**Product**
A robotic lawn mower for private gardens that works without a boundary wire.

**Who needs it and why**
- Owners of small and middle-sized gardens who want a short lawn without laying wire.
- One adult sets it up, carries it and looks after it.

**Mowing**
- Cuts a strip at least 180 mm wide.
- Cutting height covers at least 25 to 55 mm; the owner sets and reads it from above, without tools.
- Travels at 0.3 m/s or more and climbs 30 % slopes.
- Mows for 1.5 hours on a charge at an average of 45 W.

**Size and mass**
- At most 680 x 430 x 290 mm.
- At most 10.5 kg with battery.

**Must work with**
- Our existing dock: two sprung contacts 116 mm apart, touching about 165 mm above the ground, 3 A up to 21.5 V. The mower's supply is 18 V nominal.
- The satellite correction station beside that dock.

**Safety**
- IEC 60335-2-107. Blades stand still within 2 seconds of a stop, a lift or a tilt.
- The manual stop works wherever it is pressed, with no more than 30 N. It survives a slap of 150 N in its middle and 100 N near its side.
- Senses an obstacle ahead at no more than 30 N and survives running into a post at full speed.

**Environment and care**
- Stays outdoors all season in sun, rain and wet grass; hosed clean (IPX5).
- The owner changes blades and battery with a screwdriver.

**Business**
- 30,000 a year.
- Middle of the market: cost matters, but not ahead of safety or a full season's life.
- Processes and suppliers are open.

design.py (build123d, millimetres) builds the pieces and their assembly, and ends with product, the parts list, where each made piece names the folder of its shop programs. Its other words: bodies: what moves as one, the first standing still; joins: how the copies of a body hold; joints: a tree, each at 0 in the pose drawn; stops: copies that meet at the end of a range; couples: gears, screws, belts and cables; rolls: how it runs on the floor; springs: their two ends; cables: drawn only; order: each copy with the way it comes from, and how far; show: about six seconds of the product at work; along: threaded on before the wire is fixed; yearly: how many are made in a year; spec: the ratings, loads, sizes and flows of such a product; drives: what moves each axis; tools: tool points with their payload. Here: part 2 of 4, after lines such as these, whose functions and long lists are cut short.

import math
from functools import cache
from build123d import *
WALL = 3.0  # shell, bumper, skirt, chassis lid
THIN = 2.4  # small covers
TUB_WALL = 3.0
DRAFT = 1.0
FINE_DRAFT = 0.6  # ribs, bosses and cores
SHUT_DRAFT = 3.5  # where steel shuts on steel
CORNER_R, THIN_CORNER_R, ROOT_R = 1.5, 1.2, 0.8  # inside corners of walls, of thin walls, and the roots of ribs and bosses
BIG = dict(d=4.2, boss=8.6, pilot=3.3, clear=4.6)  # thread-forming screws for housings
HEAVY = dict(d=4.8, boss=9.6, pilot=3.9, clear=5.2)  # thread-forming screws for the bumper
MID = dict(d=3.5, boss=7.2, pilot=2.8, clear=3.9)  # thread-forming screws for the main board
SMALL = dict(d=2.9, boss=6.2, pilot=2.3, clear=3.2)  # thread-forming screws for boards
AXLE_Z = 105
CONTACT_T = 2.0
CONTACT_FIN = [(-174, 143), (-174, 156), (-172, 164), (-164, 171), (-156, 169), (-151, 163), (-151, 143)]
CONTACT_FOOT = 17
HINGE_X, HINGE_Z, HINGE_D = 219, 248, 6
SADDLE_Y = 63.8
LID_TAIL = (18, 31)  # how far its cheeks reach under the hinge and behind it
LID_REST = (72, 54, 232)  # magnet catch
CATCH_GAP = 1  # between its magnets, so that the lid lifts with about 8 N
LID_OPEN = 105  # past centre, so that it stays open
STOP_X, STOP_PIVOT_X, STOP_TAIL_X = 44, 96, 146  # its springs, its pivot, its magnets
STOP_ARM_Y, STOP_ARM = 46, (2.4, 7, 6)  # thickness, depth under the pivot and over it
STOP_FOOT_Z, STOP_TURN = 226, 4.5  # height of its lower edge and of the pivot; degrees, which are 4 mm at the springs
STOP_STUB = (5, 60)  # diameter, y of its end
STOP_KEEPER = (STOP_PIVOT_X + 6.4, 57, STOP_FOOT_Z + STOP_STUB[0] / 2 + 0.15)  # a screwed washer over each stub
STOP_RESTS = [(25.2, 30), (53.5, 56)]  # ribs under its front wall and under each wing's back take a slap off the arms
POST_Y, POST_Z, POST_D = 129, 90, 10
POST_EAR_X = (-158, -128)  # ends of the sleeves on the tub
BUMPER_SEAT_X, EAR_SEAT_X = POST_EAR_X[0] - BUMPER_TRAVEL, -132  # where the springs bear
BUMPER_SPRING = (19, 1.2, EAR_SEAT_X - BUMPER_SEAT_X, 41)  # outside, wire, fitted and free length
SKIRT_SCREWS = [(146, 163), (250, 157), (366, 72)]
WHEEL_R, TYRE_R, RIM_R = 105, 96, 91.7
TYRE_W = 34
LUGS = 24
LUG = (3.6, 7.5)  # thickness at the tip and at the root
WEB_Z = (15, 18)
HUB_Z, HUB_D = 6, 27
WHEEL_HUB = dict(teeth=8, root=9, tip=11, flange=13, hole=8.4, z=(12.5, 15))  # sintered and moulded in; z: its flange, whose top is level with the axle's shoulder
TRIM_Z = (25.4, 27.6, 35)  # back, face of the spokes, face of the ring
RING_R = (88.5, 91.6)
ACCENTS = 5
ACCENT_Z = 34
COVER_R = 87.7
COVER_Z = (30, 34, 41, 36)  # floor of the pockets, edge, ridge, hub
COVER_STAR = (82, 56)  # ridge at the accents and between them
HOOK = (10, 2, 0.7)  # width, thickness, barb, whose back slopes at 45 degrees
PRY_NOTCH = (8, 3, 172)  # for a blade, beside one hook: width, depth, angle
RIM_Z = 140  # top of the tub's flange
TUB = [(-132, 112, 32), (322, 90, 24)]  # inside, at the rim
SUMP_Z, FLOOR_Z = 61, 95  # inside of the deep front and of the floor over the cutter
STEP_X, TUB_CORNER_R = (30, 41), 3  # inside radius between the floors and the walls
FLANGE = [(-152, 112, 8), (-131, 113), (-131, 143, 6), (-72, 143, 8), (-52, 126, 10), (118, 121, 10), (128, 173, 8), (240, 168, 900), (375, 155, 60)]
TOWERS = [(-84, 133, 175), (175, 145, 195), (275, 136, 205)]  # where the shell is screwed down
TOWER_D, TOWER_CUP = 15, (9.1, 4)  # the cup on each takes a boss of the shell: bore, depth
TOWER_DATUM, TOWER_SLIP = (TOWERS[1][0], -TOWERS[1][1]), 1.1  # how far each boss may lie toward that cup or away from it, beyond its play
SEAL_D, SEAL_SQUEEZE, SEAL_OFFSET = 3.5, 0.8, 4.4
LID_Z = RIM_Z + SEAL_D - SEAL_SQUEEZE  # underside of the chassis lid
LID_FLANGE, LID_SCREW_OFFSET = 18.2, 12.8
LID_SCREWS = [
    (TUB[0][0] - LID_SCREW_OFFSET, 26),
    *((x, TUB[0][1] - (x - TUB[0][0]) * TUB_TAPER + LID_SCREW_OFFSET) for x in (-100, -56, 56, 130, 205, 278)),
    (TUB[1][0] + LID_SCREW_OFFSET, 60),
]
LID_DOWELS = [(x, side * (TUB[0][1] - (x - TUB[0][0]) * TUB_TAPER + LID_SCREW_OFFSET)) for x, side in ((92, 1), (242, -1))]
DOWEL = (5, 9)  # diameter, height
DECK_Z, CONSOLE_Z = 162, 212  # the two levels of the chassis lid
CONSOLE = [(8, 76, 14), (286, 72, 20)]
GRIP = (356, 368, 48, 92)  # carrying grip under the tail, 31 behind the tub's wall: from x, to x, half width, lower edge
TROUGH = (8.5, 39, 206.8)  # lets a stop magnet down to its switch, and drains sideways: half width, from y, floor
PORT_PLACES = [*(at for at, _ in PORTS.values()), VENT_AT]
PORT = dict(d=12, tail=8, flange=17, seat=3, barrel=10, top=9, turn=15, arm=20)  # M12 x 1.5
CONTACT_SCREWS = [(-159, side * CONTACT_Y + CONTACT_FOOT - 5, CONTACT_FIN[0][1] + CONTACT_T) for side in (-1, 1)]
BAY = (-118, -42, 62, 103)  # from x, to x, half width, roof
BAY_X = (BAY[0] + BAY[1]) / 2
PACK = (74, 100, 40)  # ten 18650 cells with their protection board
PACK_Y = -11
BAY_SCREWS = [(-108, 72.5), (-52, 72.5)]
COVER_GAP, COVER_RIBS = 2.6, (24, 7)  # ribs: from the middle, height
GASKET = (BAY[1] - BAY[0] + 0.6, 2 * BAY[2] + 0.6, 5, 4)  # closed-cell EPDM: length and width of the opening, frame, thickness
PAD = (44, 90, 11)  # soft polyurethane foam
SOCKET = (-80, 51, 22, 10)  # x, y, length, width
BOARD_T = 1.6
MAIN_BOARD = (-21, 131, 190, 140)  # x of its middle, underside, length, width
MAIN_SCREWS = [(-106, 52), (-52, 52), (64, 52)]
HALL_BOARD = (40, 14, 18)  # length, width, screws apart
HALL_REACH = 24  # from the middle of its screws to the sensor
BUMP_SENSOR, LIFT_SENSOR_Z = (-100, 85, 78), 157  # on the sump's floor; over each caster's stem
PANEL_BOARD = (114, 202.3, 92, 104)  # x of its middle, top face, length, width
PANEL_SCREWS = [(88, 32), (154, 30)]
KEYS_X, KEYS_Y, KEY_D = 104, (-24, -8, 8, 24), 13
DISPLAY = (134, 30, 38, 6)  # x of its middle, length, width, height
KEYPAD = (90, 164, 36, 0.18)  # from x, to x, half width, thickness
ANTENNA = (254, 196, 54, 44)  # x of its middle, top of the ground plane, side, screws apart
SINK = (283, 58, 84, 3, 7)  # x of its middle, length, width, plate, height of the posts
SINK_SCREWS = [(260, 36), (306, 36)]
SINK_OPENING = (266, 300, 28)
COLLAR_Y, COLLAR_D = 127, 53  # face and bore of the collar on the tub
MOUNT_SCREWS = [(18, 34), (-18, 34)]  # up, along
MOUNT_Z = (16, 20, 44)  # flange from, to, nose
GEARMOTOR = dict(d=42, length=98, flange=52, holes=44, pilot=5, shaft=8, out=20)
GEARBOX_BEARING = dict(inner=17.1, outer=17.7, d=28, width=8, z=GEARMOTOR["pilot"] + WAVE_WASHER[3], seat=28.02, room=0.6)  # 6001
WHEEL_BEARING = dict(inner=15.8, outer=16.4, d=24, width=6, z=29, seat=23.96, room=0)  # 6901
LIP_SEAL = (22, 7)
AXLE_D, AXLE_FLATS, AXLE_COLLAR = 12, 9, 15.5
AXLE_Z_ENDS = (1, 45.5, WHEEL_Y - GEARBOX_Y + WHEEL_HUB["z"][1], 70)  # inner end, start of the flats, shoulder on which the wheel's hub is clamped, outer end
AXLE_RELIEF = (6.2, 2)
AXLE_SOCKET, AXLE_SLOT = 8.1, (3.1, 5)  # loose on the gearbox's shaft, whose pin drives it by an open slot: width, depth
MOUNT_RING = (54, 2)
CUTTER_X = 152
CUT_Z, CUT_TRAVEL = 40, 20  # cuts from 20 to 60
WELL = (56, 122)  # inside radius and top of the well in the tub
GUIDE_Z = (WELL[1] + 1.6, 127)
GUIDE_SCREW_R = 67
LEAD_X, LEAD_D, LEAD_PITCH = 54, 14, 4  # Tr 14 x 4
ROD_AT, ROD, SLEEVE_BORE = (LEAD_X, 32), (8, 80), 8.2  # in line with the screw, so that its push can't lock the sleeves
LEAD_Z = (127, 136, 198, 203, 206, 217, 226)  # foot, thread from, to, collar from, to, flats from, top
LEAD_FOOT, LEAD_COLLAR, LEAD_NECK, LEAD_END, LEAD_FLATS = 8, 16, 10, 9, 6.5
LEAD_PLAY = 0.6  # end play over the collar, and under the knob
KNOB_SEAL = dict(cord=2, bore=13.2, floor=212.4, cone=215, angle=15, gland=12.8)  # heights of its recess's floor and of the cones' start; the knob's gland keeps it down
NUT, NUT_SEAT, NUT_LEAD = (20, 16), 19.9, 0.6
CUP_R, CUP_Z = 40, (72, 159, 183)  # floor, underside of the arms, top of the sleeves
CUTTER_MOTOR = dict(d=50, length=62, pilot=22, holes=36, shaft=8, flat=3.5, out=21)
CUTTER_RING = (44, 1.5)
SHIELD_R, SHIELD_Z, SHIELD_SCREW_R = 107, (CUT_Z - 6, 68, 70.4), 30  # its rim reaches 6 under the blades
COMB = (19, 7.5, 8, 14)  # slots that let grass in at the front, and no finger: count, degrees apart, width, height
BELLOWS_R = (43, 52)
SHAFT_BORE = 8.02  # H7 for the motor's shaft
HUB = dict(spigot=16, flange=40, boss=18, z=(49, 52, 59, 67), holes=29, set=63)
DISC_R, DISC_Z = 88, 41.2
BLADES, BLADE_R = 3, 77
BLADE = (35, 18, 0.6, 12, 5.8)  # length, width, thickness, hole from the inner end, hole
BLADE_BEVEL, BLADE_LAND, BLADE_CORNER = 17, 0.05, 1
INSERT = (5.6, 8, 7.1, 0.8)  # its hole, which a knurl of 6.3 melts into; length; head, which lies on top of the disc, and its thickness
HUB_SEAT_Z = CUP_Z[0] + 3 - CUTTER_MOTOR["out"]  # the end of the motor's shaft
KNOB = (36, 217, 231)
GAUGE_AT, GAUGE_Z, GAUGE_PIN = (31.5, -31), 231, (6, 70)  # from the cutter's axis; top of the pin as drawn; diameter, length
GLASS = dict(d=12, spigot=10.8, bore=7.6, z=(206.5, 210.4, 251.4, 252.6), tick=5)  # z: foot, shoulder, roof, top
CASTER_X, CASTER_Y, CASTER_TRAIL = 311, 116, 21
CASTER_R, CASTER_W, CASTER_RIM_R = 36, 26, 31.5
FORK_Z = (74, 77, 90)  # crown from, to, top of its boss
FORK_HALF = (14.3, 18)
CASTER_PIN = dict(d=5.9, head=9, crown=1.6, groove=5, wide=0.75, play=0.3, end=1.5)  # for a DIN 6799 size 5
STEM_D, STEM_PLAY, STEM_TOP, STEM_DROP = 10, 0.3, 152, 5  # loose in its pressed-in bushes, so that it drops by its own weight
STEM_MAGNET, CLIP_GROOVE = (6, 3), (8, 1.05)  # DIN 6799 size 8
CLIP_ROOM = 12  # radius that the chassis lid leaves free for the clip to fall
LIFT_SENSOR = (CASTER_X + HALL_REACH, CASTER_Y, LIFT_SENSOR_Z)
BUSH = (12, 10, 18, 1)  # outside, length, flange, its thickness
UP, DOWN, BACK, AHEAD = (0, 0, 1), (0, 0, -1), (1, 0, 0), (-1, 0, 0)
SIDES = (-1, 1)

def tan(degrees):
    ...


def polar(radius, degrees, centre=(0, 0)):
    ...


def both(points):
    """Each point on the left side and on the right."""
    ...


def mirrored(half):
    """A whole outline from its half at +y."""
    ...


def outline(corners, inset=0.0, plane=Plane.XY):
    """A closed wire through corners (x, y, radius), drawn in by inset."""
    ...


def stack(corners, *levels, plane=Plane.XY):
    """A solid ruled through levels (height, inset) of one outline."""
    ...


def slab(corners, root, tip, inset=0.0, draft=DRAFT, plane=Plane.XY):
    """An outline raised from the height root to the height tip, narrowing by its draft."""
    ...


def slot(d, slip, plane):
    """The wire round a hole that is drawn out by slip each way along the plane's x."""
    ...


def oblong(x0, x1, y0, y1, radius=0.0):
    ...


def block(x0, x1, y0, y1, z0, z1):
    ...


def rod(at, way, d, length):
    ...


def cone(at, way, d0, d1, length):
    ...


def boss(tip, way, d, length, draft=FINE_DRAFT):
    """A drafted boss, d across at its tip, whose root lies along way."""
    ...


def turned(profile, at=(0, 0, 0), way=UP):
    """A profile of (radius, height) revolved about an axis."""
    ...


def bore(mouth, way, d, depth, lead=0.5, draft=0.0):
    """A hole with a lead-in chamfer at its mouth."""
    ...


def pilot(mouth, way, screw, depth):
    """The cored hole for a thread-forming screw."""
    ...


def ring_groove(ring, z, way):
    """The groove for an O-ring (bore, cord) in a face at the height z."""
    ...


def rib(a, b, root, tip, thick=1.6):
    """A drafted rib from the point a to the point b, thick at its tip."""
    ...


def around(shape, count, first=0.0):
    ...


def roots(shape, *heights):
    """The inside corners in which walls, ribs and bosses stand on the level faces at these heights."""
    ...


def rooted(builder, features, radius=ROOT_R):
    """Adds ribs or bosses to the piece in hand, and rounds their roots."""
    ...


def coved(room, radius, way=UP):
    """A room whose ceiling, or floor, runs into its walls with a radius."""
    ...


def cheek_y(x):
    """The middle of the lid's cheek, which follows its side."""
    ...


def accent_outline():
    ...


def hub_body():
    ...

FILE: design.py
@cache
def make_wheel_rim():
    inner, middle = RIM_R - 2.5, sum(WEB_Z) / 2
    top = TRIM_Z[0]
    collar, flange = WHEEL_HUB["flange"] + 2.4, WHEEL_HUB["z"][0]
    section = [(0, HUB_Z), (HUB_D / 2, HUB_Z), (HUB_D / 2 + 0.1, flange - 3.2), (collar, flange - 1.2), (collar + 0.1, WEB_Z[0]), (inner, WEB_Z[0]), (inner + 0.25, 0), (RIM_R - 0.25, 0), (RIM_R, middle), (RIM_R - 0.15, top), (inner + 0.15, top), (inner, WEB_Z[1]), (0, WEB_Z[1])]
    with BuildPart() as rim:
        add(turned(section))
        add(around(rib((HUB_D / 2 - 1, 0), (inner + 1, 0), WEB_Z[0] + 1, HUB_Z + 1, 1.8), 2 * ACCENTS, 18))
        add(turned([(49, WEB_Z[0] + 1), (49.1, HUB_Z + 2), (50.9, HUB_Z + 2), (51, WEB_Z[0] + 1)]))
        # ribs under the trim's spokes, and keys that the tread is moulded round
        add([r for y in (-8, 8) for r in around(rib((24, y), (inner + 0.6, y), WEB_Z[1] - 1, top, 1.6), ACCENTS)])
        add(around(stack(oblong(RIM_R - 1, RIM_R + 1.6, -2, 2), (4, 0.2), (middle, 0), (top - 3, 0.1)), 2 * ACCENTS, 18))
        fillet(roots(rim.part, *WEB_Z), THIN_CORNER_R)
        add(around(hook_window(), ACCENTS, 180 / ACCENTS), mode=Mode.SUBTRACT)
        add(hub_body(), mode=Mode.SUBTRACT)
    return rim.part


def hook_window():
    return rod((0, 0, WEB_Z[0] - 0.5), UP, 2 * COVER_R + 0.1, 4) & block(COVER_R - 4.5, 100, -HOOK[0] / 2 - 0.3, HOOK[0] / 2 + 0.3, 0, 40)


@cache
def make_tyre():
    middle = sum(WEB_Z) / 2
    lug = mirrored([(TYRE_R - 1.5, LUG[1] / 2 + 0.3), (WHEEL_R, LUG[0] / 2, 0.8)])
    with BuildPart() as tyre:
        add(turned([(RIM_R - 1, 0), (TYRE_R - 0.4, 0), (TYRE_R, middle), (TYRE_R - 0.4, TYRE_W - 0.8), (TYRE_R - 1.2, TYRE_W), (RIM_R + 0.25, TYRE_W), (RIM_R + 0.1, TRIM_Z[0]), (RIM_R - 1, TRIM_Z[0])]))
        add(around(slab(lug, middle, TYRE_W - 2), LUGS))
        add(around(slab(lug, middle, 1), LUGS, 180 / LUGS))
        add(make_wheel_rim(), mode=Mode.SUBTRACT)
    return tyre.part


def accent(inset):
    """One accent: a lozenge with a flat top and bevelled edges."""
    corners = accent_outline()
    return stack(corners, (TRIM_Z[0] - inset, inset), (ACCENT_Z - 2 - inset * 0.6, inset + 0.15), (ACCENT_Z - inset, 2.2 + inset * 0.1))


@cache
def make_wheel_trim():
    back, face, top = TRIM_Z
    with BuildPart() as trim:
        with BuildSketch(Plane.XZ):
            with BuildLine():
                inner, outer = (RING_R[0] + 0.12, top - 0.9), (RING_R[1] - 0.12, top - 0.9)
                Polyline(inner, (RING_R[0], back), (RING_R[1], back), outer)
                Bezier(outer, (sum(RING_R) / 2, top + 0.9), inner)
            make_face()
        revolve(axis=Axis.Z)
        with BuildSketch(Plane.XY.offset(back)):  # spokes behind the cover
            with PolarLocations(53, ACCENTS):
                Rectangle(RING_R[0] - 16, 20)
            Circle(21)
            Circle(11, mode=Mode.SUBTRACT)
        extrude(amount=face - back)
        add(around(accent(0), ACCENTS))
        add(around(accent(1.6), ACCENTS), mode=Mode.SUBTRACT)
    return trim.part


@cache
def cover_relief(depth):
    """All that lies behind the wheel cover's faceted face, lowered by depth."""
    floor, edge, ridge, hub = (z - depth for z in COVER_Z)
    star = [polar(COVER_STAR[k % 2], 180 * k / ACCENTS) for k in range(2 * ACCENTS)]
    centre = [polar((15, 18)[k % 2], 180 * k / ACCENTS) for k in range(2 * ACCENTS)]
    dish = turned([(0, 5), (COVER_R + 2, 5), (COVER_R + 2, edge), (COVER_R - 3, edge), (COVER_STAR[1] - 6, ridge + 1), (0, ridge + 1)])
    heights = [edge + 0.5 if k % 2 == 0 else ridge - 0.8 for k in range(2 * ACCENTS)]
    outer, inner = [Vector(*p, z) for p, z in zip(star, heights)], [Vector(*p, hub - 3) for p in centre]
    wide = [i + (o - i) * 1.5 for o, i in zip(outer, inner)]
    lid = [Vector(p.X, p.Y, 60) for p in wide]
    faces = [Face(Wire.make_polygon(inner)), Face(Wire.make_polygon(lid))]
    for k in range(2 * ACCENTS):
        a, b = (k, k - 1) if k % 2 else (k - 1, k)
        faces += [Face(Wire.make_polygon(p)) for p in ([inner[a], wide[a], wide[b]], [inner[a], wide[b], inner[b]], [wide[a], wide[b], lid[b], lid[a]])]
    pocket = stack(accent_outline(), (floor, -1.6 - depth * 0.5), (floor + 12, -11.5 - depth * 0.5))
    knob = slab([polar(19 - depth * 0.6, 180 / ACCENTS + 360 * k / ACCENTS) for k in range(ACCENTS)], floor - 1, hub, draft=28)
    return dish.cut(Solid(Shell(faces)).fix()).cut(*around(pocket, ACCENTS)[:1]).cut(*around(pocket, ACCENTS)[1:]).fuse(knob).clean()


def pry_notch():
    wide, deep, angle = PRY_NOTCH
    return slab(oblong(COVER_R - deep, COVER_R + 4, -wide / 2, wide / 2, 1), TRIM_Z[1], COVER_Z[2], draft=-SHUT_DRAFT).rotate(Axis.Z, angle)


def hook_sides():
    """A hook tapers from its root, and has its width where it enters the rim's web."""
    half = [(z, HOOK[0] / 2 + (z - WEB_Z[1]) * tan(SHUT_DRAFT)) for z in (5, TRIM_Z[1])]
    return slab(mirrored(half), 80, 95, draft=0, plane=Plane((0, 0, 0), x_dir=UP, z_dir=BACK))


@cache
def make_wheel_cover():
    _, thick, barb = HOOK
    catch = WEB_Z[0] - 0.05
    with BuildPart() as cover:
        add(cover_relief(0) & cone((0, 0, TRIM_Z[1]), UP, 2 * COVER_R - 0.3, 2 * COVER_R - 0.8, 15))
        add(cover_relief(THIN) & cone((0, 0, TRIM_Z[1]), UP, 2 * COVER_R - 2 * thick, 2 * COVER_R - 2 * thick - 0.5, 15), mode=Mode.SUBTRACT)
        add(around(slab(accent_outline(), 26, 34, -0.25, draft=0), ACCENTS), mode=Mode.SUBTRACT)
        add(turned([(9.2, COVER_Z[3]), (9.5, COVER_Z[3] - 0.5), (10.1, COVER_Z[3] - 0.5), (10.4, COVER_Z[3])]), mode=Mode.SUBTRACT)
        add(pry_notch(), mode=Mode.SUBTRACT)
        # snap hooks
        hook = turned([(COVER_R - thick, TRIM_Z[1]), (COVER_R - thick + 0.3, catch - 4.6), (COVER_R - 0.4, catch - 4.6), (COVER_R + barb, catch - barb - 0.7), (COVER_R + barb, catch - barb), (COVER_R, catch), (COVER_R - 0.15, TRIM_Z[1])])
        add(around(hook & hook_sides(), ACCENTS, 180 / ACCENTS))
    return cover.part


# ================================================================ chassis
def across(side, y=0.0):
    """The frame of a wheel or its drive: z outward along the axle from y, x up."""
    return Plane((0, side * y, AXLE_Z), x_dir=UP, z_dir=(0, side, 0))


@cache
def tub_room(grow):
    """The room inside the tub, grown into its wall."""
    lean = lambda z: (RIM_Z - z) * tan(1.2) - grow
    plan = stack(mirrored(TUB), *((z, lean(z)) for z in (SUMP_Z - 10, RIM_Z + 10)))
    profile = [(-200, SUMP_Z), (STEP_X[0], SUMP_Z, 2 * TUB_CORNER_R), (STEP_X[1], FLOOR_Z, TUB_CORNER_R + TUB_WALL), (400, FLOOR_Z), (400, 200), (-200, 200)]
    room = (plan & slab(profile, -200, 200, -grow, draft=0, plane=Plane.XZ)).solid()
    faces = room.faces()
    floors, walls = ({edge for face in faces if (face.normal_at().Z < -0.1) == low for edge in face.edges()} for low in (True, False))
    return room.fillet(TUB_CORNER_R + grow, [edge for edge in room.edges() if edge in floors and edge in walls])


def bay(grow):
    return slab(oblong(BAY[0], BAY[1], -BAY[2], BAY[2], 3), SUMP_Z - TUB_WALL - 1 + grow * 0.6, BAY[3] + grow, -grow)


def tower(x, y, top, inset):
    return boss((x, y, top - inset * 1.25), DOWN, TOWER_D - 2 * inset, top - inset * 1.25 - RIM_Z + 1 + inset * 2, DRAFT)


def tower_seat(x, y, top):
    """The cup on a tower, with its lead-in, and the hole for the screw through its floor."""
    (d, deep), away = TOWER_CUP, Vector(x, y) - Vector(TOWER_DATUM)
    plane = Plane((x, y, top), x_dir=away if away.length else BACK, z_dir=UP)
    slip = TOWER_SLIP if away.length else 0
    d, long = (d + 2 * slip, 0) if away.X else (d, slip)
    room = Solid.make_loft([slot(d + wider, long, plane.offset(z)) for z, wider in ((0, 0), (deep - 1.5, 0.1), (deep, 2.2))], ruled=True)
    cup = cone((x, y, top), UP, TOWER_D, TOWER_D - 0.2, deep).cut(room)
    return cup, Solid.extrude(Face(slot(BIG["clear"] + 0.4, slip, plane)), (0, 0, -4))


def grip(inset):
    return slab(oblong(GRIP[0], GRIP[1], -GRIP[2], GRIP[2], 5), RIM_Z - 1 + inset, GRIP[3] + inset, inset)


def bumper_ear(side):
    """An ear on the tub's front corner, with a strut that takes a knock from behind the sleeve straight into the tub's side."""
    low, high, back = POST_Z - 12, RIM_Z - TUB_WALL + 1, POST_EAR_X[1]
    plan = [(0, POST_Y + 10, CORNER_R), (0, 111, CORNER_R), (9, 102, 0), (7, 100, 0), (-2.7, 109.8, 4), (-2.7, POST_Y + 12, 3.5), (32, POST_Y + 12, 0), (32, POST_Y + 10, 0)]
    web = slab([(back - 0.2 + x, side * y, radius) for x, y, radius in plan], low, high, draft=-FINE_DRAFT)
    strut = rib((back - 1.5, side * (POST_Y - 9.4)), (back + 24, side * (POST_Y - 21)), high, low, 2.4)
    with BuildPart() as ear:
        add(tub_room(TUB_WALL) & block(back - 10, back + 40, side * 90, side * POST_Y, low, high))
        for feature in (web, strut):
            add(feature)
            fillet(ear.edges(Select.NEW).filter_by(lambda edge: edge.length > (high - low) / 2 and abs((edge % 0.5).Z) > 0.8), ROOT_R)
    return ear.part


def hall_screws(sensor):
    x, y, z = sensor
    return [(x + end * HALL_BOARD[2] / 2, side * y, z) for side in SIDES for end in SIDES]


def guide_screws():
    return [polar(GUIDE_SCREW_R, 45 + 90 * k, (CUTTER_X, 0)) for k in range(4)]


@cache
def make_tub():
    under, bottom, roof = RIM_Z - TUB_WALL, SUMP_Z - TUB_WALL, BAY[3] + TUB_WALL
    board_z, floor = MAIN_BOARD[1], FLOOR_Z - TUB_WALL
    with BuildPart() as tub:
        add(tub_room(TUB_WALL) & block(-200, 400, -200, 200, 0, RIM_Z - 1))
        add(slab(mirrored(FLANGE), under, RIM_Z, draft=0))
        # the groove for the seal, and bosses and dowels for the chassis lid
        add(slab(mirrored(TUB), RIM_Z - 1, LID_Z, -2 * SEAL_OFFSET, draft=0))
        add([turned([(0, under - 10), (4.2, under - 10), (4.35, under), (4.35, LID_Z), (0, LID_Z)], (x, y, 0)) for x, y in both(LID_SCREWS)])
        r, top = DOWEL[0] / 2, LID_Z + DOWEL[1]
        add([turned([(0, RIM_Z - 1), (r, RIM_Z - 1), (r, LID_Z + WALL), (r - 1, top), (0, top)], (x, y, 0)) for x, y in LID_DOWELS])
        add(slab(mirrored(TUB), RIM_Z, LID_Z, -SEAL_OFFSET - 2.2, draft=0) - slab(mirrored(TUB), RIM_Z, LID_Z, -SEAL_OFFSET + 2.2, draft=0), mode=Mode.SUBTRACT)
        # the grip, towers for the casters, and ribs under the flange
        add(coved(grip(0), THIN_CORNER_R + THIN, DOWN))
        add([boss((x, y, FORK_Z[2] + BUSH[3]), UP, 17.4, under - FORK_Z[2]) for x, y in both([(CASTER_X, CASTER_Y)])])
        for side in SIDES:
            add(rib((CASTER_X, side * CASTER_Y), (CASTER_X + 26, side * CASTER_Y), under + 1, FLOOR_Z + 22, 2.2))
            add([rib((x, side * 90), (x, side * 142), under + 1, under - 14, 1.8) for x in (155, 230)])
        fillet(roots(tub.part, under), CORNER_R)
        for side in SIDES:
            rooted(tub, rib((TUB[1][0] - 1, side * (GRIP[2] - 9)), (GRIP[0] + 1, side * (GRIP[2] - 9)), under + 1, GRIP[3] + 12, 2))
            box = [(CASTER_X + dx, side * y, radius) for dx, y, radius in ((-2, 80, 0), (0, CASTER_Y, 0), (-22, CASTER_Y, 3.6), (-22, 80, 0))]
            add(slab(box, FLOOR_Z + 5, under + 1, -1.1, -FINE_DRAFT) - slab(box, FLOOR_Z + 5, under + 1, 1.1, FINE_DRAFT))
            fillet(tub.edges(Select.NEW).filter_by(lambda edge: edge.center().Z > FLOOR_Z + 6), ROOT_R)
        # collars and bosses for the wheel drives
        for side in SIDES:
            face = across(side, COLLAR_Y)
            rooted(tub, [boss(face.origin, -face.z_dir, COLLAR_D + 7, 24), *(boss(face.from_local_coords(p), -face.z_dir, BIG["boss"], 24) for p in both(MOUNT_SCREWS))])
        # ears for the bumper's posts, and towers for the shell
        for side in SIDES:
            add(bumper_ear(side))
            add(boss((EAR_SEAT_X, side * POST_Y, POST_Z), BACK, BUMPER_SPRING[0] + 1, 2))
            add(boss((POST_EAR_X[0], side * POST_Y, POST_Z), BACK, POST_D + 5.4, POST_EAR_X[1] - POST_EAR_X[0] - 1))
        rooted(tub, [tower(*p, 0) for p in both(TOWERS)], CORNER_R)
        cups, screw_slots = zip(*(tower_seat(*p) for p in both(TOWERS)))
        add(list(cups))
        add([tub_room(0), coved(grip(THIN), THIN_CORNER_R, DOWN), *(tower(*p, 2.2) for p in both(TOWERS))], mode=Mode.SUBTRACT)
        # the battery's bay, the cutter's well, and bosses for boards, guide and covers
        add(bay(TUB_WALL))
        add(turned([(0, floor), (WELL[0] + 3.3, floor), (WELL[0] + 2.9, WELL[1]), (0, WELL[1])], (CUTTER_X, 0, 0)))
        fillet(roots(tub.part, SUMP_Z, FLOOR_Z), CORNER_R)
        posts = [boss((x, y, GUIDE_Z[0]), DOWN, BIG["boss"], GUIDE_Z[0] - FLOOR_Z + 1) for x, y in guide_screws()]
        posts += [boss((x, y, board_z), DOWN, MID["boss"], board_z + 1 - (roof if x < 0 else FLOOR_Z)) for x, y in both(MAIN_SCREWS)]
        posts += [boss(p, DOWN, SMALL["boss"], p[2] - root + 1) for sensor, root in ((BUMP_SENSOR, SUMP_Z), (LIFT_SENSOR, RIM_Z)) for p in hall_screws(sensor)]
        posts += [boss((x, y, bottom + 15), DOWN, BIG["boss"], 14) for x, y in both(BAY_SCREWS)]
        posts += [boss((x, y, floor - 9), UP, SMALL["boss"], 10) for x, y in both(SINK_SCREWS)]
        rooted(tub, posts)
        add([rib(polar(WELL[0] + 1, 45 + 90 * k, (CUTTER_X, 0)), p, FLOOR_Z - 1, WELL[1] - 2, 2) for k, p in enumerate(guide_screws())])
        fillet(tub.edges(Select.NEW).filter_by(lambda edge: edge.center().Z < WELL[1] - 3), ROOT_R)
        add([bay(0), cone((CUTTER_X, 0, floor), UP, 2 * WELL[0] + 0.7, 2 * WELL[0] + 0.05, WELL[1] - floor)], mode=Mode.SUBTRACT)
        add(rib((BAY[0] - 1, PACK_Y + PACK[1] / 2 + 1.3), (BAY[1] + 1, PACK_Y + PACK[1] / 2 + 1.3), BAY[3] + 1, BAY[3] - 12, 2))
        fillet(roots(tub.part, BAY[3]), CORNER_R)
        # holes
        holes = [pilot((x, y, LID_Z), DOWN, BIG, 13.2) for x, y in both(LID_SCREWS)]
        holes += [pilot((x, y, GUIDE_Z[0]), DOWN, BIG, GUIDE_Z[0] - FLOOR_Z) for x, y in guide_screws()]
        holes += [pilot((x, y, board_z), DOWN, MID, 25 if x < 0 else 33) for x, y in both(MAIN_SCREWS)]
        holes += [pilot(p, DOWN, SMALL, 17) for sensor in (BUMP_SENSOR, LIFT_SENSOR) for p in hall_screws(sensor)]
        holes += [pilot((x, y, bottom), UP, BIG, 12.5) for x, y in both(BAY_SCREWS)]
        holes += [pilot((x, y, FLOOR_Z), DOWN, SMALL, 10) for x, y in both(SINK_SCREWS)]
        holes += screw_slots
        holes += [rod((x, y, RIM_Z + 1), DOWN, BIG["clear"], 5) for x, y in both(SKIRT_SCREWS)]
        holes += [rod((sum(GRIP[:2]) / 2, side * (GRIP[2] - 10), GRIP[3] - 1), UP, 4, 5) for side in SIDES]  # they drain the grip
        holes += [slab(oblong(*SINK_OPENING[:2], -SINK_OPENING[2], SINK_OPENING[2], 3), floor - 1, FLOOR_Z + 1, draft=0)]
        holes += [slab(oblong(SOCKET[0] - SOCKET[2] / 2, SOCKET[0] + SOCKET[2] / 2, SOCKET[1] - SOCKET[3] / 2, SOCKET[1] + SOCKET[3] / 2), BAY[3] - 1, roof + 1, -0.15, draft=0)]
        for side in SIDES:
            face, low = across(side, COLLAR_Y), FORK_Z[2] + BUSH[3]
            holes += [bore(face.origin, -face.z_dir, COLLAR_D + 0.1, 26, 0.3, FINE_DRAFT), *(pilot(face.from_local_coords(p), -face.z_dir, BIG, 19) for p in both(MOUNT_SCREWS))]
            holes += [bore((POST_EAR_X[0], side * POST_Y, POST_Z), BACK, POST_D + 0.9, POST_EAR_X[1] - POST_EAR_X[0] + 1, 0.5, 0.5)]
            r, deep = BUSH[0] / 2 - 0.045, BUSH[1] - BUSH[3]
            seats = [(0, low), (r + 0.4, low), (r, low + 0.4), (r, low + deep), (5.8, low + deep), (5.6, 115), (5.8, RIM_Z - deep), (r, RIM_Z - deep), (r, RIM_Z - 0.4), (r + 0.4, RIM_Z), (0, RIM_Z)]
            holes += [turned(seats, (CASTER_X, side * CASTER_Y, 0))]
        add(holes, mode=Mode.SUBTRACT)
    return tub.part


@cache
def make_seal():
    path = outline(mirrored(TUB), -SEAL_OFFSET, Plane.XY.offset(RIM_Z + SEAL_D / 2))
    with BuildPart() as seal:
        with BuildSketch(Plane(path @ 0, z_dir=path % 0)):
            Circle(SEAL_D / 2)
        sweep(path=path)
    return seal.part


@cache
def chassis_lid_room(grow):
    deck = DECK_Z - WALL + grow
    low = stack(mirrored(TUB), (LID_Z - 1 + grow * 0.5, -grow), (deck, 1 - grow))
    high = stack(mirrored(CONSOLE), (DECK_Z - 5, WALL - grow), (CONSOLE_Z - WALL + grow, WALL + 2.4 - grow))
    room = (coved(low, TUB_CORNER_R + grow) + coved(high, CORNER_R + grow)).solid()
    return room.fillet(CORNER_R + WALL - grow, roots(room, deck))


def troughs(grow):
    half, start, floor = TROUGH
    return [slab(oblong(STOP_TAIL_X - half, STOP_TAIL_X + half, side * start, side * 90, 3), CONSOLE_Z + 1, floor - grow, -grow) for side in SIDES]


def gauge_place():
    return CUTTER_X + GAUGE_AT[0], GAUGE_AT[1]


def rod_places():
    return [(CUTTER_X + ROD_AT[0], side * ROD_AT[1]) for side in SIDES]


def antenna_screws():
    return [(ANTENNA[0] + i * ANTENNA[3] / 2, k * ANTENNA[3] / 2) for i in SIDES for k in SIDES]


def stop_rest(x, y):
    """A rib on which the stop button's lower edge lands at x."""
    return rib((x - 1.5, y), (x + 9, y), CONSOLE_Z - 1, STOP_FOOT_Z - (STOP_PIVOT_X - x) * math.sin(math.radians(STOP_TURN)), 2.6)


def saddle_slot(x, z, d, top):
    """The slot, open upward, in which a stub of the diameter d turns."""
    r = d / 2 + 0.15
    return slab([(x - r, z - r, r - 0.1), (x + r, z - r, r - 0.1), (x + r + 0.1, top), (x - r - 0.1, top)], -72, 72, draft=0, plane=Plane.XZ)

@cache
def make_chassis_lid():
    ceiling, lead = CONSOLE_Z - WALL, (CUTTER_X + LEAD_X, 0)
    top_stop = CUP_Z[2] + CUT_TRAVEL
    with BuildPart() as lid:
        add(slab(mirrored(TUB), LID_Z, LID_Z + WALL, -LID_FLANGE, draft=0))
        add(chassis_lid_room(WALL))
        fillet(roots(lid.part, LID_Z + WALL), CORNER_R)
        add(chassis_lid_room(0), mode=Mode.SUBTRACT)
        add([trough & chassis_lid_room(WALL / 2) for trough in troughs(THIN)])
        add(troughs(0), mode=Mode.SUBTRACT)
        # on top: spring pins, rests, saddles and keepers' bosses for the stop button; rests, saddles and stops for the top lid; a neck for the height screw
        stop = HINGE_X - LID_TAIL[0] * math.sin(math.radians(LID_OPEN)) - 0.08
        add([boss((STOP_X, side * STOP_ARM_Y, CONSOLE_Z + 12), DOWN, 5.7, 13, 0.5) for side in SIDES])
        rooted(lid, [stop_rest(*at) for at in both(STOP_RESTS)])
        for side in SIDES:
            x, y, z = STOP_KEEPER
            saddle_y = side * (STOP_ARM_Y + STOP_ARM[0] / 2 + 2.1)
            add(rib((STOP_PIVOT_X - 7, saddle_y), (STOP_PIVOT_X + 7, saddle_y), CONSOLE_Z - 1, z, 3))
            add([boss((x, side * y, z), DOWN, HEAVY["boss"], z - CONSOLE_Z + 1), rib((x, saddle_y), (x, side * y), CONSOLE_Z - 1, z - 1, 2)])
        rooted(lid, [boss((LID_REST[0], side * LID_REST[1], LID_REST[2]), DOWN, 9.6, LID_REST[2] - CONSOLE_Z + 1) for side in SIDES])
        for side in SIDES:
            saddle_y, stop_y = side * SADDLE_Y, side * cheek_y(HINGE_X + LID_TAIL[1] - 3)
            add(rib((HINGE_X - 9, saddle_y), (HINGE_X + 9, saddle_y), CONSOLE_Z - 1, HINGE_Z + 2, 3.4))
            add(rib((HINGE_X - 18, saddle_y), (HINGE_X + 22, saddle_y), CONSOLE_Z - 1, HINGE_Z - 20, 2.6))
            rooted(lid, rib((stop - 16, stop_y), (stop, stop_y), CONSOLE_Z - 1, HINGE_Z - 23, 3.4))
        thrust, neck = LEAD_Z[4] + LEAD_PLAY, KNOB[1] - LEAD_PLAY
        rooted(lid, turned([(0, thrust), (7.9, thrust), (8, ceiling + 1), (9, ceiling + 1), (8.9, neck), (0, neck)], (*lead, 0)))
        # below: ribs that take the height screw's thrust, sockets for the guide rods and the sight glass, bosses for the boards and the antenna
        for step in (-15.5, 15.5):
            rooted(lid, rib((lead[0] + step, -69.5), (lead[0] + step, 69.5), ceiling + 1, ceiling - 13, 2.2))
        rooted(lid, [boss((x, y, top_stop), UP, 13, ceiling - top_stop + 1) for x, y in rod_places()])
        add(boss((*gauge_place(), GLASS["z"][0]), UP, GLASS["spigot"] + 6, ceiling - GLASS["z"][0] + 1))
        rooted(lid, [boss((x, y, PANEL_BOARD[1]), UP, SMALL["boss"], ceiling - PANEL_BOARD[1] + 1) for x, y in both(PANEL_SCREWS)])
        rooted(lid, [boss((x, y, ANTENNA[1]), UP, SMALL["boss"], ceiling - ANTENNA[1] + 1) for x, y in antenna_screws()])
        holes = [rod((x, y, LID_Z - 1), UP, BIG["clear"], 5) for x, y in both(LID_SCREWS)]
        # a round hole and a slot for the tub's dowels; notches round its front towers and the casters' clips
        play = DOWEL[0] / 2 + 0.1
        holes += [slab(oblong(x - play - slot, x + play + slot, y - play - 0.01, y + play + 0.01, play - 0.01), LID_Z - 1, LID_Z + WALL + 1, draft=0) for (x, y), slot in zip(LID_DOWELS, (0, 0.6))]
        holes += [rod((x, y, LID_Z - 1), UP, d, 5) for at, d in ((TOWERS[0][:2], TOWER_D + 4), ((CASTER_X, CASTER_Y), 2 * CLIP_ROOM)) for x, y in both([at])]
        holes += [bore((STOP_X, side * STOP_ARM_Y, ceiling), UP, 2.8, WALL + 10, 0.3, 0.5) for side in SIDES]
        holes += [pilot(at, DOWN, HEAVY, at[2] - CONSOLE_Z) for at in both([STOP_KEEPER])]
        floor = STEM_MAGNET[1] + CATCH_GAP
        holes += [turned([(0, 0), (3.35, 0), (3.1, 0.3), (3.05, floor), (2.5, floor), (2.3, 20), (0, 20)], at, DOWN) for at in both([LID_REST])]
        foot, shoulder = GLASS["z"][:2]
        r = GLASS["spigot"] / 2 + 0.05
        holes += [turned([(0, foot), (r, foot), (r + 0.04, shoulder), (GLASS["d"] / 2 + 0.5, shoulder), (GLASS["d"] / 2 + 2.5, CONSOLE_Z), (0, CONSOLE_Z)], (*gauge_place(), 0))]
        holes += [saddle_slot(HINGE_X, HINGE_Z, HINGE_D, HINGE_Z + 3), saddle_slot(STOP_PIVOT_X, STOP_FOOT_Z, STOP_STUB[0], STOP_KEEPER[2] + 1)]
        r, floor, start = KNOB_SEAL["bore"] / 2, KNOB_SEAL["floor"], KNOB_SEAL["cone"]
        recess = [(r, floor), (r, start), (r + (neck - start) * tan(KNOB_SEAL["angle"] + 5), neck)]
        holes += [turned([(0, thrust), (5.5, thrust), (5.1, thrust + 0.4), (5.1, floor), *recess, (0, neck)], (*lead, 0))]
        holes += [bore((x, y, top_stop), UP, ROD[0] + 0.25, ceiling - top_stop, 0.8) for x, y in rod_places()]
        holes += [pilot((x, y, PANEL_BOARD[1]), UP, SMALL, 8.5) for x, y in both(PANEL_SCREWS)]
        holes += [pilot((x, y, ANTENNA[1]), UP, SMALL, ceiling - ANTENNA[1]) for x, y in antenna_screws()]
        holes += [rod((*at, DECK_Z + 1), DOWN, PORT["d"] + 0.2, 5) for at in PORT_PLACES]
        holes += [rod((KEYS_X, y, CONSOLE_Z + 1), DOWN, KEY_D, 5) for y in KEYS_Y]
        # a tick round the knob for each millimetre of cutting height
        holes += [tick.moved(Location(lead)) for tick in around(slab(oblong(KNOB[0] / 2 + 2, KNOB[0] / 2 + 8, -0.6, 0.6), CONSOLE_Z, CONSOLE_Z - 0.5, draft=20), LEAD_PITCH)]
        holes += [slab(oblong(DISPLAY[0] - 10, DISPLAY[0] + 10, -17, 17, 2), ceiling - 1, CONSOLE_Z + 1, draft=0)]
        add(holes, mode=Mode.SUBTRACT)
    return lid.part


@cache
def make_keypad():
    with BuildPart() as film:
        with BuildSketch():
            RectangleRounded(KEYPAD[1] - KEYPAD[0], 2 * KEYPAD[2], 5)
        extrude(amount=KEYPAD[3])
    return film.part


@cache
def make_contact():
    """A fin with a foot bent toward +y; the fin's middle plane is y = 0."""
    x0, x1, z = CONTACT_FIN[0][0], CONTACT_FIN[-1][0], CONTACT_FIN[0][1]
    half, bend = CONTACT_T / 2, 2 * CONTACT_T
    with BuildPart() as contact:
        with BuildSketch(Plane.YZ.offset(x0)) as section:
            Polygon((-half, z), (CONTACT_FOOT, z), (CONTACT_FOOT, z + CONTACT_T), (half, z + CONTACT_T), (half, 180), (-half, 180), align=None)
            fillet(section.vertices().sort_by_distance((-half, z, 0))[0], bend)
            fillet(section.vertices().sort_by_distance((half, z + CONTACT_T, 0))[0], bend - CONTACT_T)
        extrude(amount=x1 - x0)
        add(slab(contact_outline(), -30, 30, draft=0, plane=Plane.XZ), mode=Mode.INTERSECT)
        add(rod((CONTACT_SCREWS[0][0], CONTACT_FOOT - 5, z - 1), UP, SMALL["clear"], 5), mode=Mode.SUBTRACT)
    return contact.part


def contact_outline():
    return [CONTACT_FIN[0], *((*p, 4) for p in CONTACT_FIN[1:-1]), CONTACT_FIN[-1]]


# ================================================================ battery cover and boards
@cache
def make_battery_cover():
    """z = 0 is its inner face."""
    step, high = COVER_RIBS
    with BuildPart() as cover:
        add(slab(oblong(BAY[0] - 10, BAY[1] + 10, -BAY[2] - 18, BAY[2] + 18, 9), 0, -WALL, draft=2))
        add([boss((x, y, COVER_GAP), DOWN, 8.6, COVER_GAP + 1) for x, y in both(BAY_SCREWS)])
        # a rim and two ribs keep it flat on its gasket between the screws
        add(slab(oblong(BAY[0] + 1, BAY[1] - 1, -BAY[2] + 1, BAY[2] - 1, 3), -1, high))
        add(slab(oblong(BAY[0] + 3, BAY[1] - 3, -BAY[2] + 3, BAY[2] - 3, 1.5), high + 1, 0), mode=Mode.SUBTRACT)
        add([rib((BAY_X + side * step, 2 - BAY[2]), (BAY_X + side * step, BAY[2] - 2), -1, high, 1.8) for side in SIDES])
        add([rod((x, y, 3), DOWN, BIG["clear"], 7) for x, y in both(BAY_SCREWS)], mode=Mode.SUBTRACT)
    return cover.part


@cache
def make_battery_gasket():
    with BuildPart() as gasket:
        with BuildSketch():
            RectangleRounded(GASKET[0] + 2 * GASKET[2], GASKET[1] + 2 * GASKET[2], 3 + GASKET[2])
            RectangleRounded(*GASKET[:2], 3, mode=Mode.SUBTRACT)
        extrude(amount=GASKET[3])
    return gasket.part


@cache
def make_battery_pad():
    with BuildPart() as pad:
        with BuildSketch():
            RectangleRounded(*PAD[:2], 6)
        extrude(amount=PAD[2])
    return pad.part


def bare_board(length, width, holes, d, middle=0.0):
    with BuildPart() as board:
        with BuildSketch():
            with Locations((middle, 0)):
                RectangleRounded(length, width, 2)
            with Locations(*holes):
                Circle(d / 2, mode=Mode.SUBTRACT)
        extrude(amount=BOARD_T)
    return board.part


MAIN_HOLES = [(x - MAIN_BOARD[0], y) for x, y in both(MAIN_SCREWS)]
PANEL_HOLES = [(x - PANEL_BOARD[0], y) for x, y in both(PANEL_SCREWS)]
HALL_HOLES = [(end * HALL_BOARD[2] / 2, 0) for end in SIDES]


@cache
def make_main_board():
    return bare_board(*MAIN_BOARD[2:], MAIN_HOLES, MID["clear"])


@cache
def make_panel_board():
    return bare_board(*PANEL_BOARD[2:], PANEL_HOLES, SMALL["clear"])


@cache
def make_hall_board():
    return bare_board(*HALL_BOARD[:2], HALL_HOLES, SMALL["clear"], HALL_BOARD[0] / 2 - HALL_REACH - 3)


@cache
def make_heat_sink():
    """z = 0 lies on the tub's floor; the fins reach through it into the open air."""
    x, length, width, plate, posts = SINK
    screws = [(px - x, py) for px, py in both(SINK_SCREWS)]
    reach = (SINK_OPENING[1] - SINK_OPENING[0]) / 2 - 1.5
    with BuildPart() as sink:
        add(slab(oblong(-length / 2, length / 2, -width / 2, width / 2, 5), 0, plate, draft=2))
        add([boss((*p, posts), DOWN, 7, posts - 1, 2) for p in screws])
        add([slab(oblong(-reach, reach, 7 * k - 1.4, 7 * k + 1.4, 1), 0, -14, draft=2) for k in range(-3, 4)])
        add([cone((*p, 0), UP, SMALL["clear"], SMALL["clear"] + 0.4, posts) for p in screws], mode=Mode.SUBTRACT)
    return sink.part


# ================================================================ wheel drives
def gearbox_screws():
    return [polar(GEARMOTOR["holes"] / 2, 45 + 90 * k) for k in range(4)]


@cache
def make_motor_mount():
    low, high, nose = MOUNT_Z
    big, small = (bearing["seat"] / 2 for bearing in (GEARBOX_BEARING, WHEEL_BEARING))
    step, shoulder = (bearing["z"] + bearing["width"] + bearing["room"] for bearing in (GEARBOX_BEARING, WHEEL_BEARING))
    ring, groove = sum(MOUNT_RING) / 2, low + 1.55
    with BuildPart() as mount:
        add(slab(oblong(-31, 31, -41, 41, 12), low, high, draft=1.5))
        add(turned([(0, 0), (16.6, 0), (16.8, low + 2), (14, nose), (0, nose)]))
        # the pilot stands in the O-ring's groove, so that its round root clears the collar
        add(turned([(25, low), (ring + 1.3, low), (ring + 1.3, groove), (25, groove)]), mode=Mode.SUBTRACT)
        add(turned([(24, 0), (COLLAR_D / 2 - 0.85, 0), (COLLAR_D / 2 - 0.35, 0.6), (COLLAR_D / 2 - 0.15, low + 2), (23.8, low + 2)]))
        fillet(roots(mount.part, low, high), CORNER_R)
        fillet(roots(mount.part, groove).sort_by(SortBy.RADIUS)[0], ROOT_R)
        rooted(mount, around(stack(oblong(15, 29, -1.2, 1.2), (high - 1, 0), (high + 9, 0.15)), 4))
        rooted(mount, around(slab(oblong(18.2, 25.3, -3.9, 3.9, 1.5), low + 1, 0, draft=FINE_DRAFT), 4, 45))
        lip = LIP_SEAL[0] / 2
        seats = [(big + 0.5, 0), (big, 0.5), (big, step), (big - 0.8, step), (small + 0.3, WHEEL_BEARING["z"] - 0.6), (small, WHEEL_BEARING["z"]), (small, shoulder), (10.2, shoulder)]
        add(turned([(0, 0), *seats, (10.2, nose - LIP_SEAL[1]), (lip, nose - LIP_SEAL[1]), (lip, nose - 0.8), (lip + 0.3, nose), (0, nose)]), mode=Mode.SUBTRACT)
        add([turned([(0, 0), (2.42, 0), (2.25, low), (2.3, high), (0, high)], (*p, 0)) for p in gearbox_screws()], mode=Mode.SUBTRACT)
        add([rod((*p, low - 1), UP, BIG["clear"], 6) for p in both(MOUNT_SCREWS)], mode=Mode.SUBTRACT)
    return mount.part


def axle_profile():
    """(radius, z) along the axle's outside, from the gearbox to the nut."""
    start, _, thread, end = AXLE_Z_ENDS
    relief, wide = AXLE_RELIEF[0] / 2, AXLE_RELIEF[1]
    r, collar, a, b = AXLE_D / 2, AXLE_COLLAR / 2, GEARBOX_BEARING["z"] + GEARBOX_BEARING["width"], WHEEL_BEARING["z"]
    return [(r - 0.5, start), (r, start + 0.5), (r, a), (collar, a), (collar, b), (r, b), (r, thread - 0.8), (r - 0.5, thread), (relief, thread), (relief, thread + wide), (4, thread + wide), (4, end - 0.9), (3.1, end)]


@cache
def make_axle():
    start, flats, thread, end = AXLE_Z_ENDS
    socket, r = GEARMOTOR["out"] + 1.5, AXLE_SOCKET / 2
    with BuildPart() as axle:
        add(turned([(r + 0.4, start), *axle_profile(), (0, end), (0, socket + r * tan(31)), (r, socket), (r, start + 0.4)]))
        add([block(side * AXLE_FLATS / 2, side * 10, -10, 10, flats, thread + 1) for side in SIDES], mode=Mode.SUBTRACT)
        add(block(-AXLE_D, AXLE_D, -AXLE_SLOT[0] / 2, AXLE_SLOT[0] / 2, start, start + AXLE_SLOT[1]), mode=Mode.SUBTRACT)
    return axle.part


# ================================================================ cutter and its height
def shield_screws():
    return [polar(SHIELD_SCREW_R, 45 + 90 * k) for k in range(4)]


def cutter_screws():
    return [polar(CUTTER_MOTOR["holes"] / 2, 90 * k) for k in range(4)]


def disc_screws():
    return [polar(HUB["holes"] / 2, 60 + 120 * k) for k in range(3)]


def blade_places():
    return [polar(BLADE_R, 360 * k / BLADES) for k in range(BLADES)]


@cache
def make_guide():
    """Clamps the bellows on the well, and carries the two rods and the foot of the height screw."""
    low, high = GUIDE_Z
    screws = [(x - CUTTER_X, y) for x, y in guide_screws()]
    stop = CUP_Z[1] - CUT_TRAVEL
    with BuildPart() as guide:
        with BuildSketch(Plane.XY.offset(low)) as plate:
            Circle(WELL[0] + 6)
            with Locations(*screws):
                Circle(7.5)
            fillet(plate.vertices().filter_by(lambda v: abs(v.Y) > 1), 3)
            with Locations(*both([ROD_AT])):
                Circle(10)
            Circle(CUP_R + 1.5, mode=Mode.SUBTRACT)
            with Locations(*screws):
                Circle(BIG["clear"] / 2, mode=Mode.SUBTRACT)
        extrude(amount=high - low)
        add(turned([(CUP_R + 1.5, high), (CUP_R + 3.7, high), (CUP_R + 3.6, high + 6), (CUP_R + 1.6, high + 6)]))
        # a rim over the well's wall keeps the bellows' flange squeezed between the screws
        add(turned([(WELL[0] + 2.4, high), (WELL[0] + 5, high), (WELL[0] + 4.9, LEAD_Z[1] - 1), (WELL[0] + 2.5, LEAD_Z[1] - 1)]))
        add([boss((ROD_AT[0], side * ROD_AT[1], stop), DOWN, 14, stop - high + 1) for side in SIDES])
        add(boss((LEAD_X, 0, LEAD_Z[1] - 1), DOWN, 13.6, LEAD_Z[1] - high))
        r = ROD[0] / 2 - 0.04
        add([turned([(0, high), (r, high), (r, high + 7), (r + 0.06, stop - 0.5), (r + 0.5, stop), (0, stop)], (ROD_AT[0], side * ROD_AT[1], 0)) for side in SIDES], mode=Mode.SUBTRACT)
        add(bore((LEAD_X, 0, LEAD_Z[1] - 1), DOWN, LEAD_FOOT + 0.2, LEAD_Z[1] - 1 - high), mode=Mode.SUBTRACT)
    return guide.part


def cup_room(grow):
    floor, arms, _ = CUP_Z
    return cone((0, 0, floor + 3 - grow * 1.2), UP, 2 * (CUP_R - 3.5 + grow), 2 * (CUP_R - 2.5 + grow), arms - floor + grow * 1.2)


@cache
def make_motor_cup():
    floor, arms, top = CUP_Z
    sleeves = [(ROD_AT[0], side * ROD_AT[1]) for side in SIDES]
    with BuildPart() as cup:
        add(cup_room(2.5))
        with BuildSketch(Plane.XY.offset(arms)):
            Circle(CUP_R + 3)
            add(Face(outline(mirrored([(0, CUP_R + 4, 3), (LEAD_X + 8, ROD_AT[1] + 9, 8), (LEAD_X + 15, 8, 12)]))))
        extrude(amount=3)
        add([boss((*p, top), DOWN, 13.4, top - arms - 1) for p in sleeves])
        add(boss((LEAD_X, 0, arms + NUT[1] + 2.5), DOWN, NUT[0] + 6, NUT[1] + 1))
        add([rib(p, (LEAD_X, math.copysign(8, p[1])), arms + 1, arms + NUT[1], 2) for p in sleeves])
        add([rib((x, y + math.copysign(1, y)), (4, math.copysign(CUP_R, y)), arms + 1, arms + NUT[1] - 2, 2) for x, y in sleeves])
        add(boss((*GAUGE_AT, arms + NUT[1] - 1), DOWN, GAUGE_PIN[0] + 5, NUT[1] - 2))
        add(coved(cup_room(0), CORNER_R, DOWN), mode=Mode.SUBTRACT)
        add([boss((*p, floor + 14), DOWN, 7.2, 12) for p in shield_screws()])
        fillet(roots(cup.part, arms), CORNER_R)
        fillet(roots(cup.part, floor + 3, arms + 3), ROOT_R)
        holes = [bore((*p, top), DOWN, SLEEVE_BORE, top - arms) for p in sleeves]
        holes += [bore((LEAD_X, 0, arms), UP, NUT_SEAT, NUT[1] - NUT_LEAD), rod((LEAD_X, 0, arms), UP, NUT_SEAT - 0.5, NUT[1]), rod((LEAD_X, 0, arms + NUT[1]), UP, LEAD_D + 2, 2.5)]
        r, foot, mouth = GAUGE_PIN[0] / 2 - 0.04, GAUGE_Z - GAUGE_PIN[1], arms + NUT[1] - 1
        holes += [turned([(0, foot), (r, foot), (r, foot + 7), (r + 0.07, mouth - 0.5), (r + 0.5, mouth), (0, mouth)], (*GAUGE_AT, 0))]
        holes += [pilot((*p, floor), UP, MID, 12) for p in shield_screws()]
        holes += [ring_groove(CUTTER_RING, floor + 3, DOWN)]  # seals the motor's face outside its screws
        holes += [rod((*p, floor), UP, 4.5, 3) for p in cutter_screws()] + [rod((0, 0, floor), UP, CUTTER_MOTOR["pilot"] + 0.1, 3)]
        add(holes, mode=Mode.SUBTRACT)
    return cup.part


def bellows_folds():
    """(radius, z) along the middle of the bellows' wall."""
    low, high = SHIELD_Z[2] + 2, WELL[1] - 1
    return [(BELLOWS_R[k % 2] + (0.6 if k % 2 == 0 else -0.6), low + (high - low) * k / 8) for k in range(9)]


@cache
def make_bellows():
    folds, foot, top = bellows_folds(), SHIELD_Z[2], WELL[1]
    inner, outer = [(r - 0.9, z) for r, z in folds], [(r + 0.9, z) for r, z in folds]
    with BuildPart() as bellows:
        add(turned([(CUP_R - 5.4, foot), (outer[0][0], foot), *outer, (outer[-1][0], top), (WELL[0] + 3.5, top), (WELL[0] + 3.5, top + 2), (inner[-1][0], top + 2), *reversed(inner), (CUP_R - 5.4, foot + 2)]))
    return bellows.part


def shield_room(grow):
    low, under, _ = SHIELD_Z
    r = SHIELD_R - THIN + grow
    return turned([(0, low - 1 + grow / THIN), (r, low - 1 + grow / THIN), (r - 0.8, under - 7 + grow * 0.4), (r - 8 - grow * 0.6, under + grow), (0, under + grow)])


def comb_slots():
    count, step, wide, high = COMB
    slot = slab(oblong(SHIELD_R - 6, SHIELD_R + 4, -wide / 2, wide / 2), SHIELD_Z[0] - 1, SHIELD_Z[0] + high, draft=3)
    return [slot.rotate(Axis.Z, 180 + step * (k - (count - 1) / 2)) for k in range(count)]


@cache
def make_shield():
    with BuildPart() as shield:
        add(shield_room(THIN))
        add(rod((0, 0, SHIELD_Z[1]), UP, 2 * CUP_R - 11.4, CUP_Z[0] - SHIELD_Z[1]))
        add(shield_room(0), mode=Mode.SUBTRACT)
        add(comb_slots(), mode=Mode.SUBTRACT)
        # a ring that keeps grass from winding round the hub, and ribs
        add(turned([(36, SHIELD_Z[1] + 1), (36.2, HUB["z"][1] + 1), (37.8, HUB["z"][1] + 1), (38, SHIELD_Z[1] + 1)]))
        add(around(rib((37, 0), (SHIELD_R - 11, 0), SHIELD_Z[1] + 1, SHIELD_Z[1] - 5), 8))
        add([rod((0, 0, SHIELD_Z[1] - 1), UP, 47, 6), *(rod((*p, SHIELD_Z[1] - 1), UP, MID["clear"], 6) for p in shield_screws())], mode=Mode.SUBTRACT)
    return shield.part


@cache
def make_hub():
    low, face, back, top = HUB["z"]
    spigot, flange, neck, r = HUB["spigot"] / 2, HUB["flange"] / 2, HUB["boss"] / 2, SHAFT_BORE / 2
    with BuildPart() as hub:
        add(turned([(2.25, low), (spigot - 0.5, low), (spigot, low + 0.5), (spigot, face), (flange, face), (flange, back), (neck, back), (neck, top - 0.5), (neck - 0.5, top), (r + 0.4, top), (r, top - 0.4), (r, HUB_SEAT_Z), (2.25, HUB_SEAT_Z)]))
        add([rod((*p, face), UP, 4, back - face) for p in disc_screws()], mode=Mode.SUBTRACT)
        add(rod((0, 0, HUB["set"]), BACK, 4, neck + 1), mode=Mode.SUBTRACT)
    return hub.part


def disc_room(grow):
    """What lies under the disc, grown into its wall."""
    low, top = DISC_Z + grow, HUB["z"][0] + grow
    return turned([(0, 30), (DISC_R + 20, 30), (DISC_R + 20, low), (54, low), (28, top), (0, top)])


@cache
def make_disc():
    with BuildPart() as disc:
        add((disc_room(3) - disc_room(0)) & cone((0, 0, DISC_Z), UP, 2 * DISC_R, 2 * DISC_R - 0.8, 12))
        add([boss((*p, DISC_Z + INSERT[1]), DOWN, 2 * INSERT[0], INSERT[1] - 1.5) for p in blade_places()])
        add(around(rib((42, 0), (BLADE_R - 4, 0), DISC_Z + 2, DISC_Z + 7.5, 2) - disc_room(1.5), BLADES))
        add([bore((*p, DISC_Z + INSERT[1]), DOWN, INSERT[0], INSERT[1], 0.3) for p in blade_places()], mode=Mode.SUBTRACT)
        add([rod((0, 0, 45), UP, HUB["spigot"] + 0.1, 10), *(rod((*p, 45), UP, 4.5, 10) for p in disc_screws())], mode=Mode.SUBTRACT)
    return disc.part


def blade_outline():
    length, width, _, eye, _ = BLADE
    return oblong(-eye, length - eye, -width / 2, width / 2, BLADE_CORNER)


@cache
def make_blade():
    """Its hole is the origin; both long edges are ground."""
    length, width, thick, eye, hole = BLADE
    with BuildPart() as blade:
        with BuildSketch(Plane.YZ.offset(-eye)):
            back = width / 2 - (thick - BLADE_LAND) / tan(BLADE_BEVEL)
            Polygon((-width / 2, 0), (width / 2, 0), (width / 2, BLADE_LAND), (back, thick), (-back, thick), (-width / 2, BLADE_LAND), align=None)
        extrude(amount=length)
        add(slab(blade_outline(), 0, thick, draft=0), mode=Mode.INTERSECT)
        Hole(hole / 2)
    return blade.part


def lead_screw_end():
    """(radius, z) from the O-ring's seat over its lead-in to the top."""
    neck, end, start, top = LEAD_NECK / 2, LEAD_END / 2, KNOB_SEAL["cone"], LEAD_Z[6]
    return [(neck, start), (end, start + (neck - end) / tan(KNOB_SEAL["angle"])), (end, top - 0.6), (end - 0.6, top)]


def lead_screw_profile():
    foot, start, end, collar, neck = LEAD_Z[:5]
    a, r, b = LEAD_FOOT / 2, LEAD_D / 2, LEAD_NECK / 2
    return [(a - 0.5, foot), (a, foot + 0.5), (a, start), (r - 2.6, start), (r, start + 2.6), (r, end - 2), (r - 2.6, end - 2), (r - 2.6, collar), (LEAD_COLLAR / 2, collar), (LEAD_COLLAR / 2, neck), (b, neck), *lead_screw_end()]


@cache
def make_lead_screw():
    flats, top = LEAD_Z[5:]
    with BuildPart() as screw:
        add(turned([(0, LEAD_Z[0]), *lead_screw_profile(), (1.15, top), (1.15, top - 12), (0, top - 12.7)]))
        add([block(side * LEAD_FLATS / 2, side * 10, -10, 10, flats, top) for side in SIDES], mode=Mode.SUBTRACT)
    return screw.part


def knob_body(inset):
    d, low, top = KNOB
    flutes = [(*polar(d / 2 + (-3 if k % 2 else 1), 22.5 * k), 6 if k % 2 else 4) for k in range(16)]
    return slab(flutes, low - inset, top - inset, inset, draft=2)


@cache
def make_knob():
    _, low, top = KNOB
    with BuildPart() as knob:
        add(coved(knob_body(0), 3))
        add(knob_body(2), mode=Mode.SUBTRACT)
        add(boss((0, 0, low), UP, 13.6, top - low - 1))
        fillet(roots(knob.part, top - 2), 1)
        gland, r, start = KNOB_SEAL["gland"] / 2, LEAD_NECK / 2 + 0.2, KNOB_SEAL["cone"]
        add(turned([(r, start), (gland - 0.1, start), (gland, low), (LEAD_END / 2 + 0.12, low)]))
        add(cone((0, 0, top), DOWN, 8, 7.6, top - LEAD_Z[6] - 2.5), mode=Mode.SUBTRACT)
        with BuildSketch(Plane.XY.offset(low)):
            Circle(LEAD_END / 2 + 0.12)
            Rectangle(LEAD_FLATS + 0.24, 20, mode=Mode.INTERSECT)
        extrude(amount=LEAD_Z[6] - low, taper=FINE_DRAFT, mode=Mode.SUBTRACT)
        add(rod((0, 0, low), UP, SMALL["clear"], top - low), mode=Mode.SUBTRACT)
        add(slab(oblong(6, 14, -0.6, 0.6), top, top - 0.5, draft=20), mode=Mode.SUBTRACT)  # the pointer
    return knob.part


@cache
def make_sight_glass():
    """Closed at the top. A ring marks each 5 mm of cutting height, and a wide one each 10."""
    foot, shoulder, roof, top = GLASS["z"]
    r, spigot, inner = (GLASS[size] / 2 for size in ("d", "spigot", "bore"))
    mouth = inner + (roof - foot) * tan(FINE_DRAFT)
    with BuildPart() as glass:
        add(turned([(0, roof), (inner, roof), (mouth, foot + 0.4), (mouth + 0.4, foot), (spigot, foot), (spigot, shoulder), (r, shoulder), (r, top - 0.8), (r - 0.8, top), (0, top)]))
        for k, rise in enumerate(range(-CUT_TRAVEL, CUT_TRAVEL + 1, GLASS["tick"])):
            z, half = GAUGE_Z + rise, 0.25 if k % 2 else 0.5
            add(turned([(r, z - half), (r - 0.35, z), (r, z + half)]), mode=Mode.SUBTRACT)
    return glass.part


# ================================================================ casters (the swivel axis is z, the wheel trails toward +x)
def fork_profile():
    return [(-12, FORK_Z[1], 3), (-12, 64, 6), (CASTER_TRAIL - 3, CASTER_R - 14, 9), (CASTER_TRAIL + 10, CASTER_R - 4, 9), (CASTER_TRAIL + 6, FORK_Z[1], 4)]


def fork_gap():
    """The room between the legs, which opens downward."""
    return stack(oblong(-30, 60, -FORK_HALF[0], FORK_HALF[0]), (FORK_Z[0], 0.45), (10, -0.15))


@cache
def make_caster_fork():
    with BuildPart() as fork:
        add([slab(fork_profile(), 0, side * FORK_HALF[1], plane=Plane.XZ) for side in SIDES])
        add(turned([(0, FORK_Z[1] - 1), (8.6, FORK_Z[1] - 1), (8.2, FORK_Z[2]), (0, FORK_Z[2])]))
        add(fork_gap(), mode=Mode.SUBTRACT)
        add(bore((0, 0, FORK_Z[2]), DOWN, STEM_D - STEM_PLAY - 0.09, FORK_Z[2] - FORK_Z[0] + 1), mode=Mode.SUBTRACT)
        add(rod((CASTER_TRAIL, -20, CASTER_R), (0, 1, 0), CASTER_PIN["d"] + 0.2, 40), mode=Mode.SUBTRACT)
    return fork.part


@cache
def make_caster_wheel():
    half, hub, r = CASTER_W / 2 - 1, FORK_HALF[0] - 0.4, CASTER_RIM_R
    eye = CASTER_PIN["d"] / 2 + 0.15
    side = [(eye, 3), (eye + 0.1, hub - 0.5), (eye + 0.6, hub), (6, hub), (6.2, 1.4), (r - 2.7, 1.4), (r - 2.4, half), (r - 0.2, half), (r, 1.2), (r + 1.2, 1)]
    with BuildPart() as wheel:
        add(turned([*side, *((radius, -z) for radius, z in reversed(side))]))
        add([spoke for way in SIDES for spoke in around(rib((5, 0), (r - 2, 0), 0, way * (half - 3), 1.5), 6)])
    return wheel.part


@cache
def make_caster_tyre():
    half = CASTER_W / 2 - 1
    with BuildPart() as tyre:
        with BuildSketch(Plane.XZ):
            with BuildLine():
                ThreePointArc((CASTER_R - 2.4, -half), (CASTER_R, 0), (CASTER_R - 2.4, half))
                Polyline((CASTER_R - 2.4, half), (CASTER_RIM_R - 1, half), (CASTER_RIM_R - 1, -half), (CASTER_R - 2.4, -half))
            make_face()
        revolve(axis=Axis.Z)
        add(make_caster_wheel(), mode=Mode.SUBTRACT)
    return tyre.part
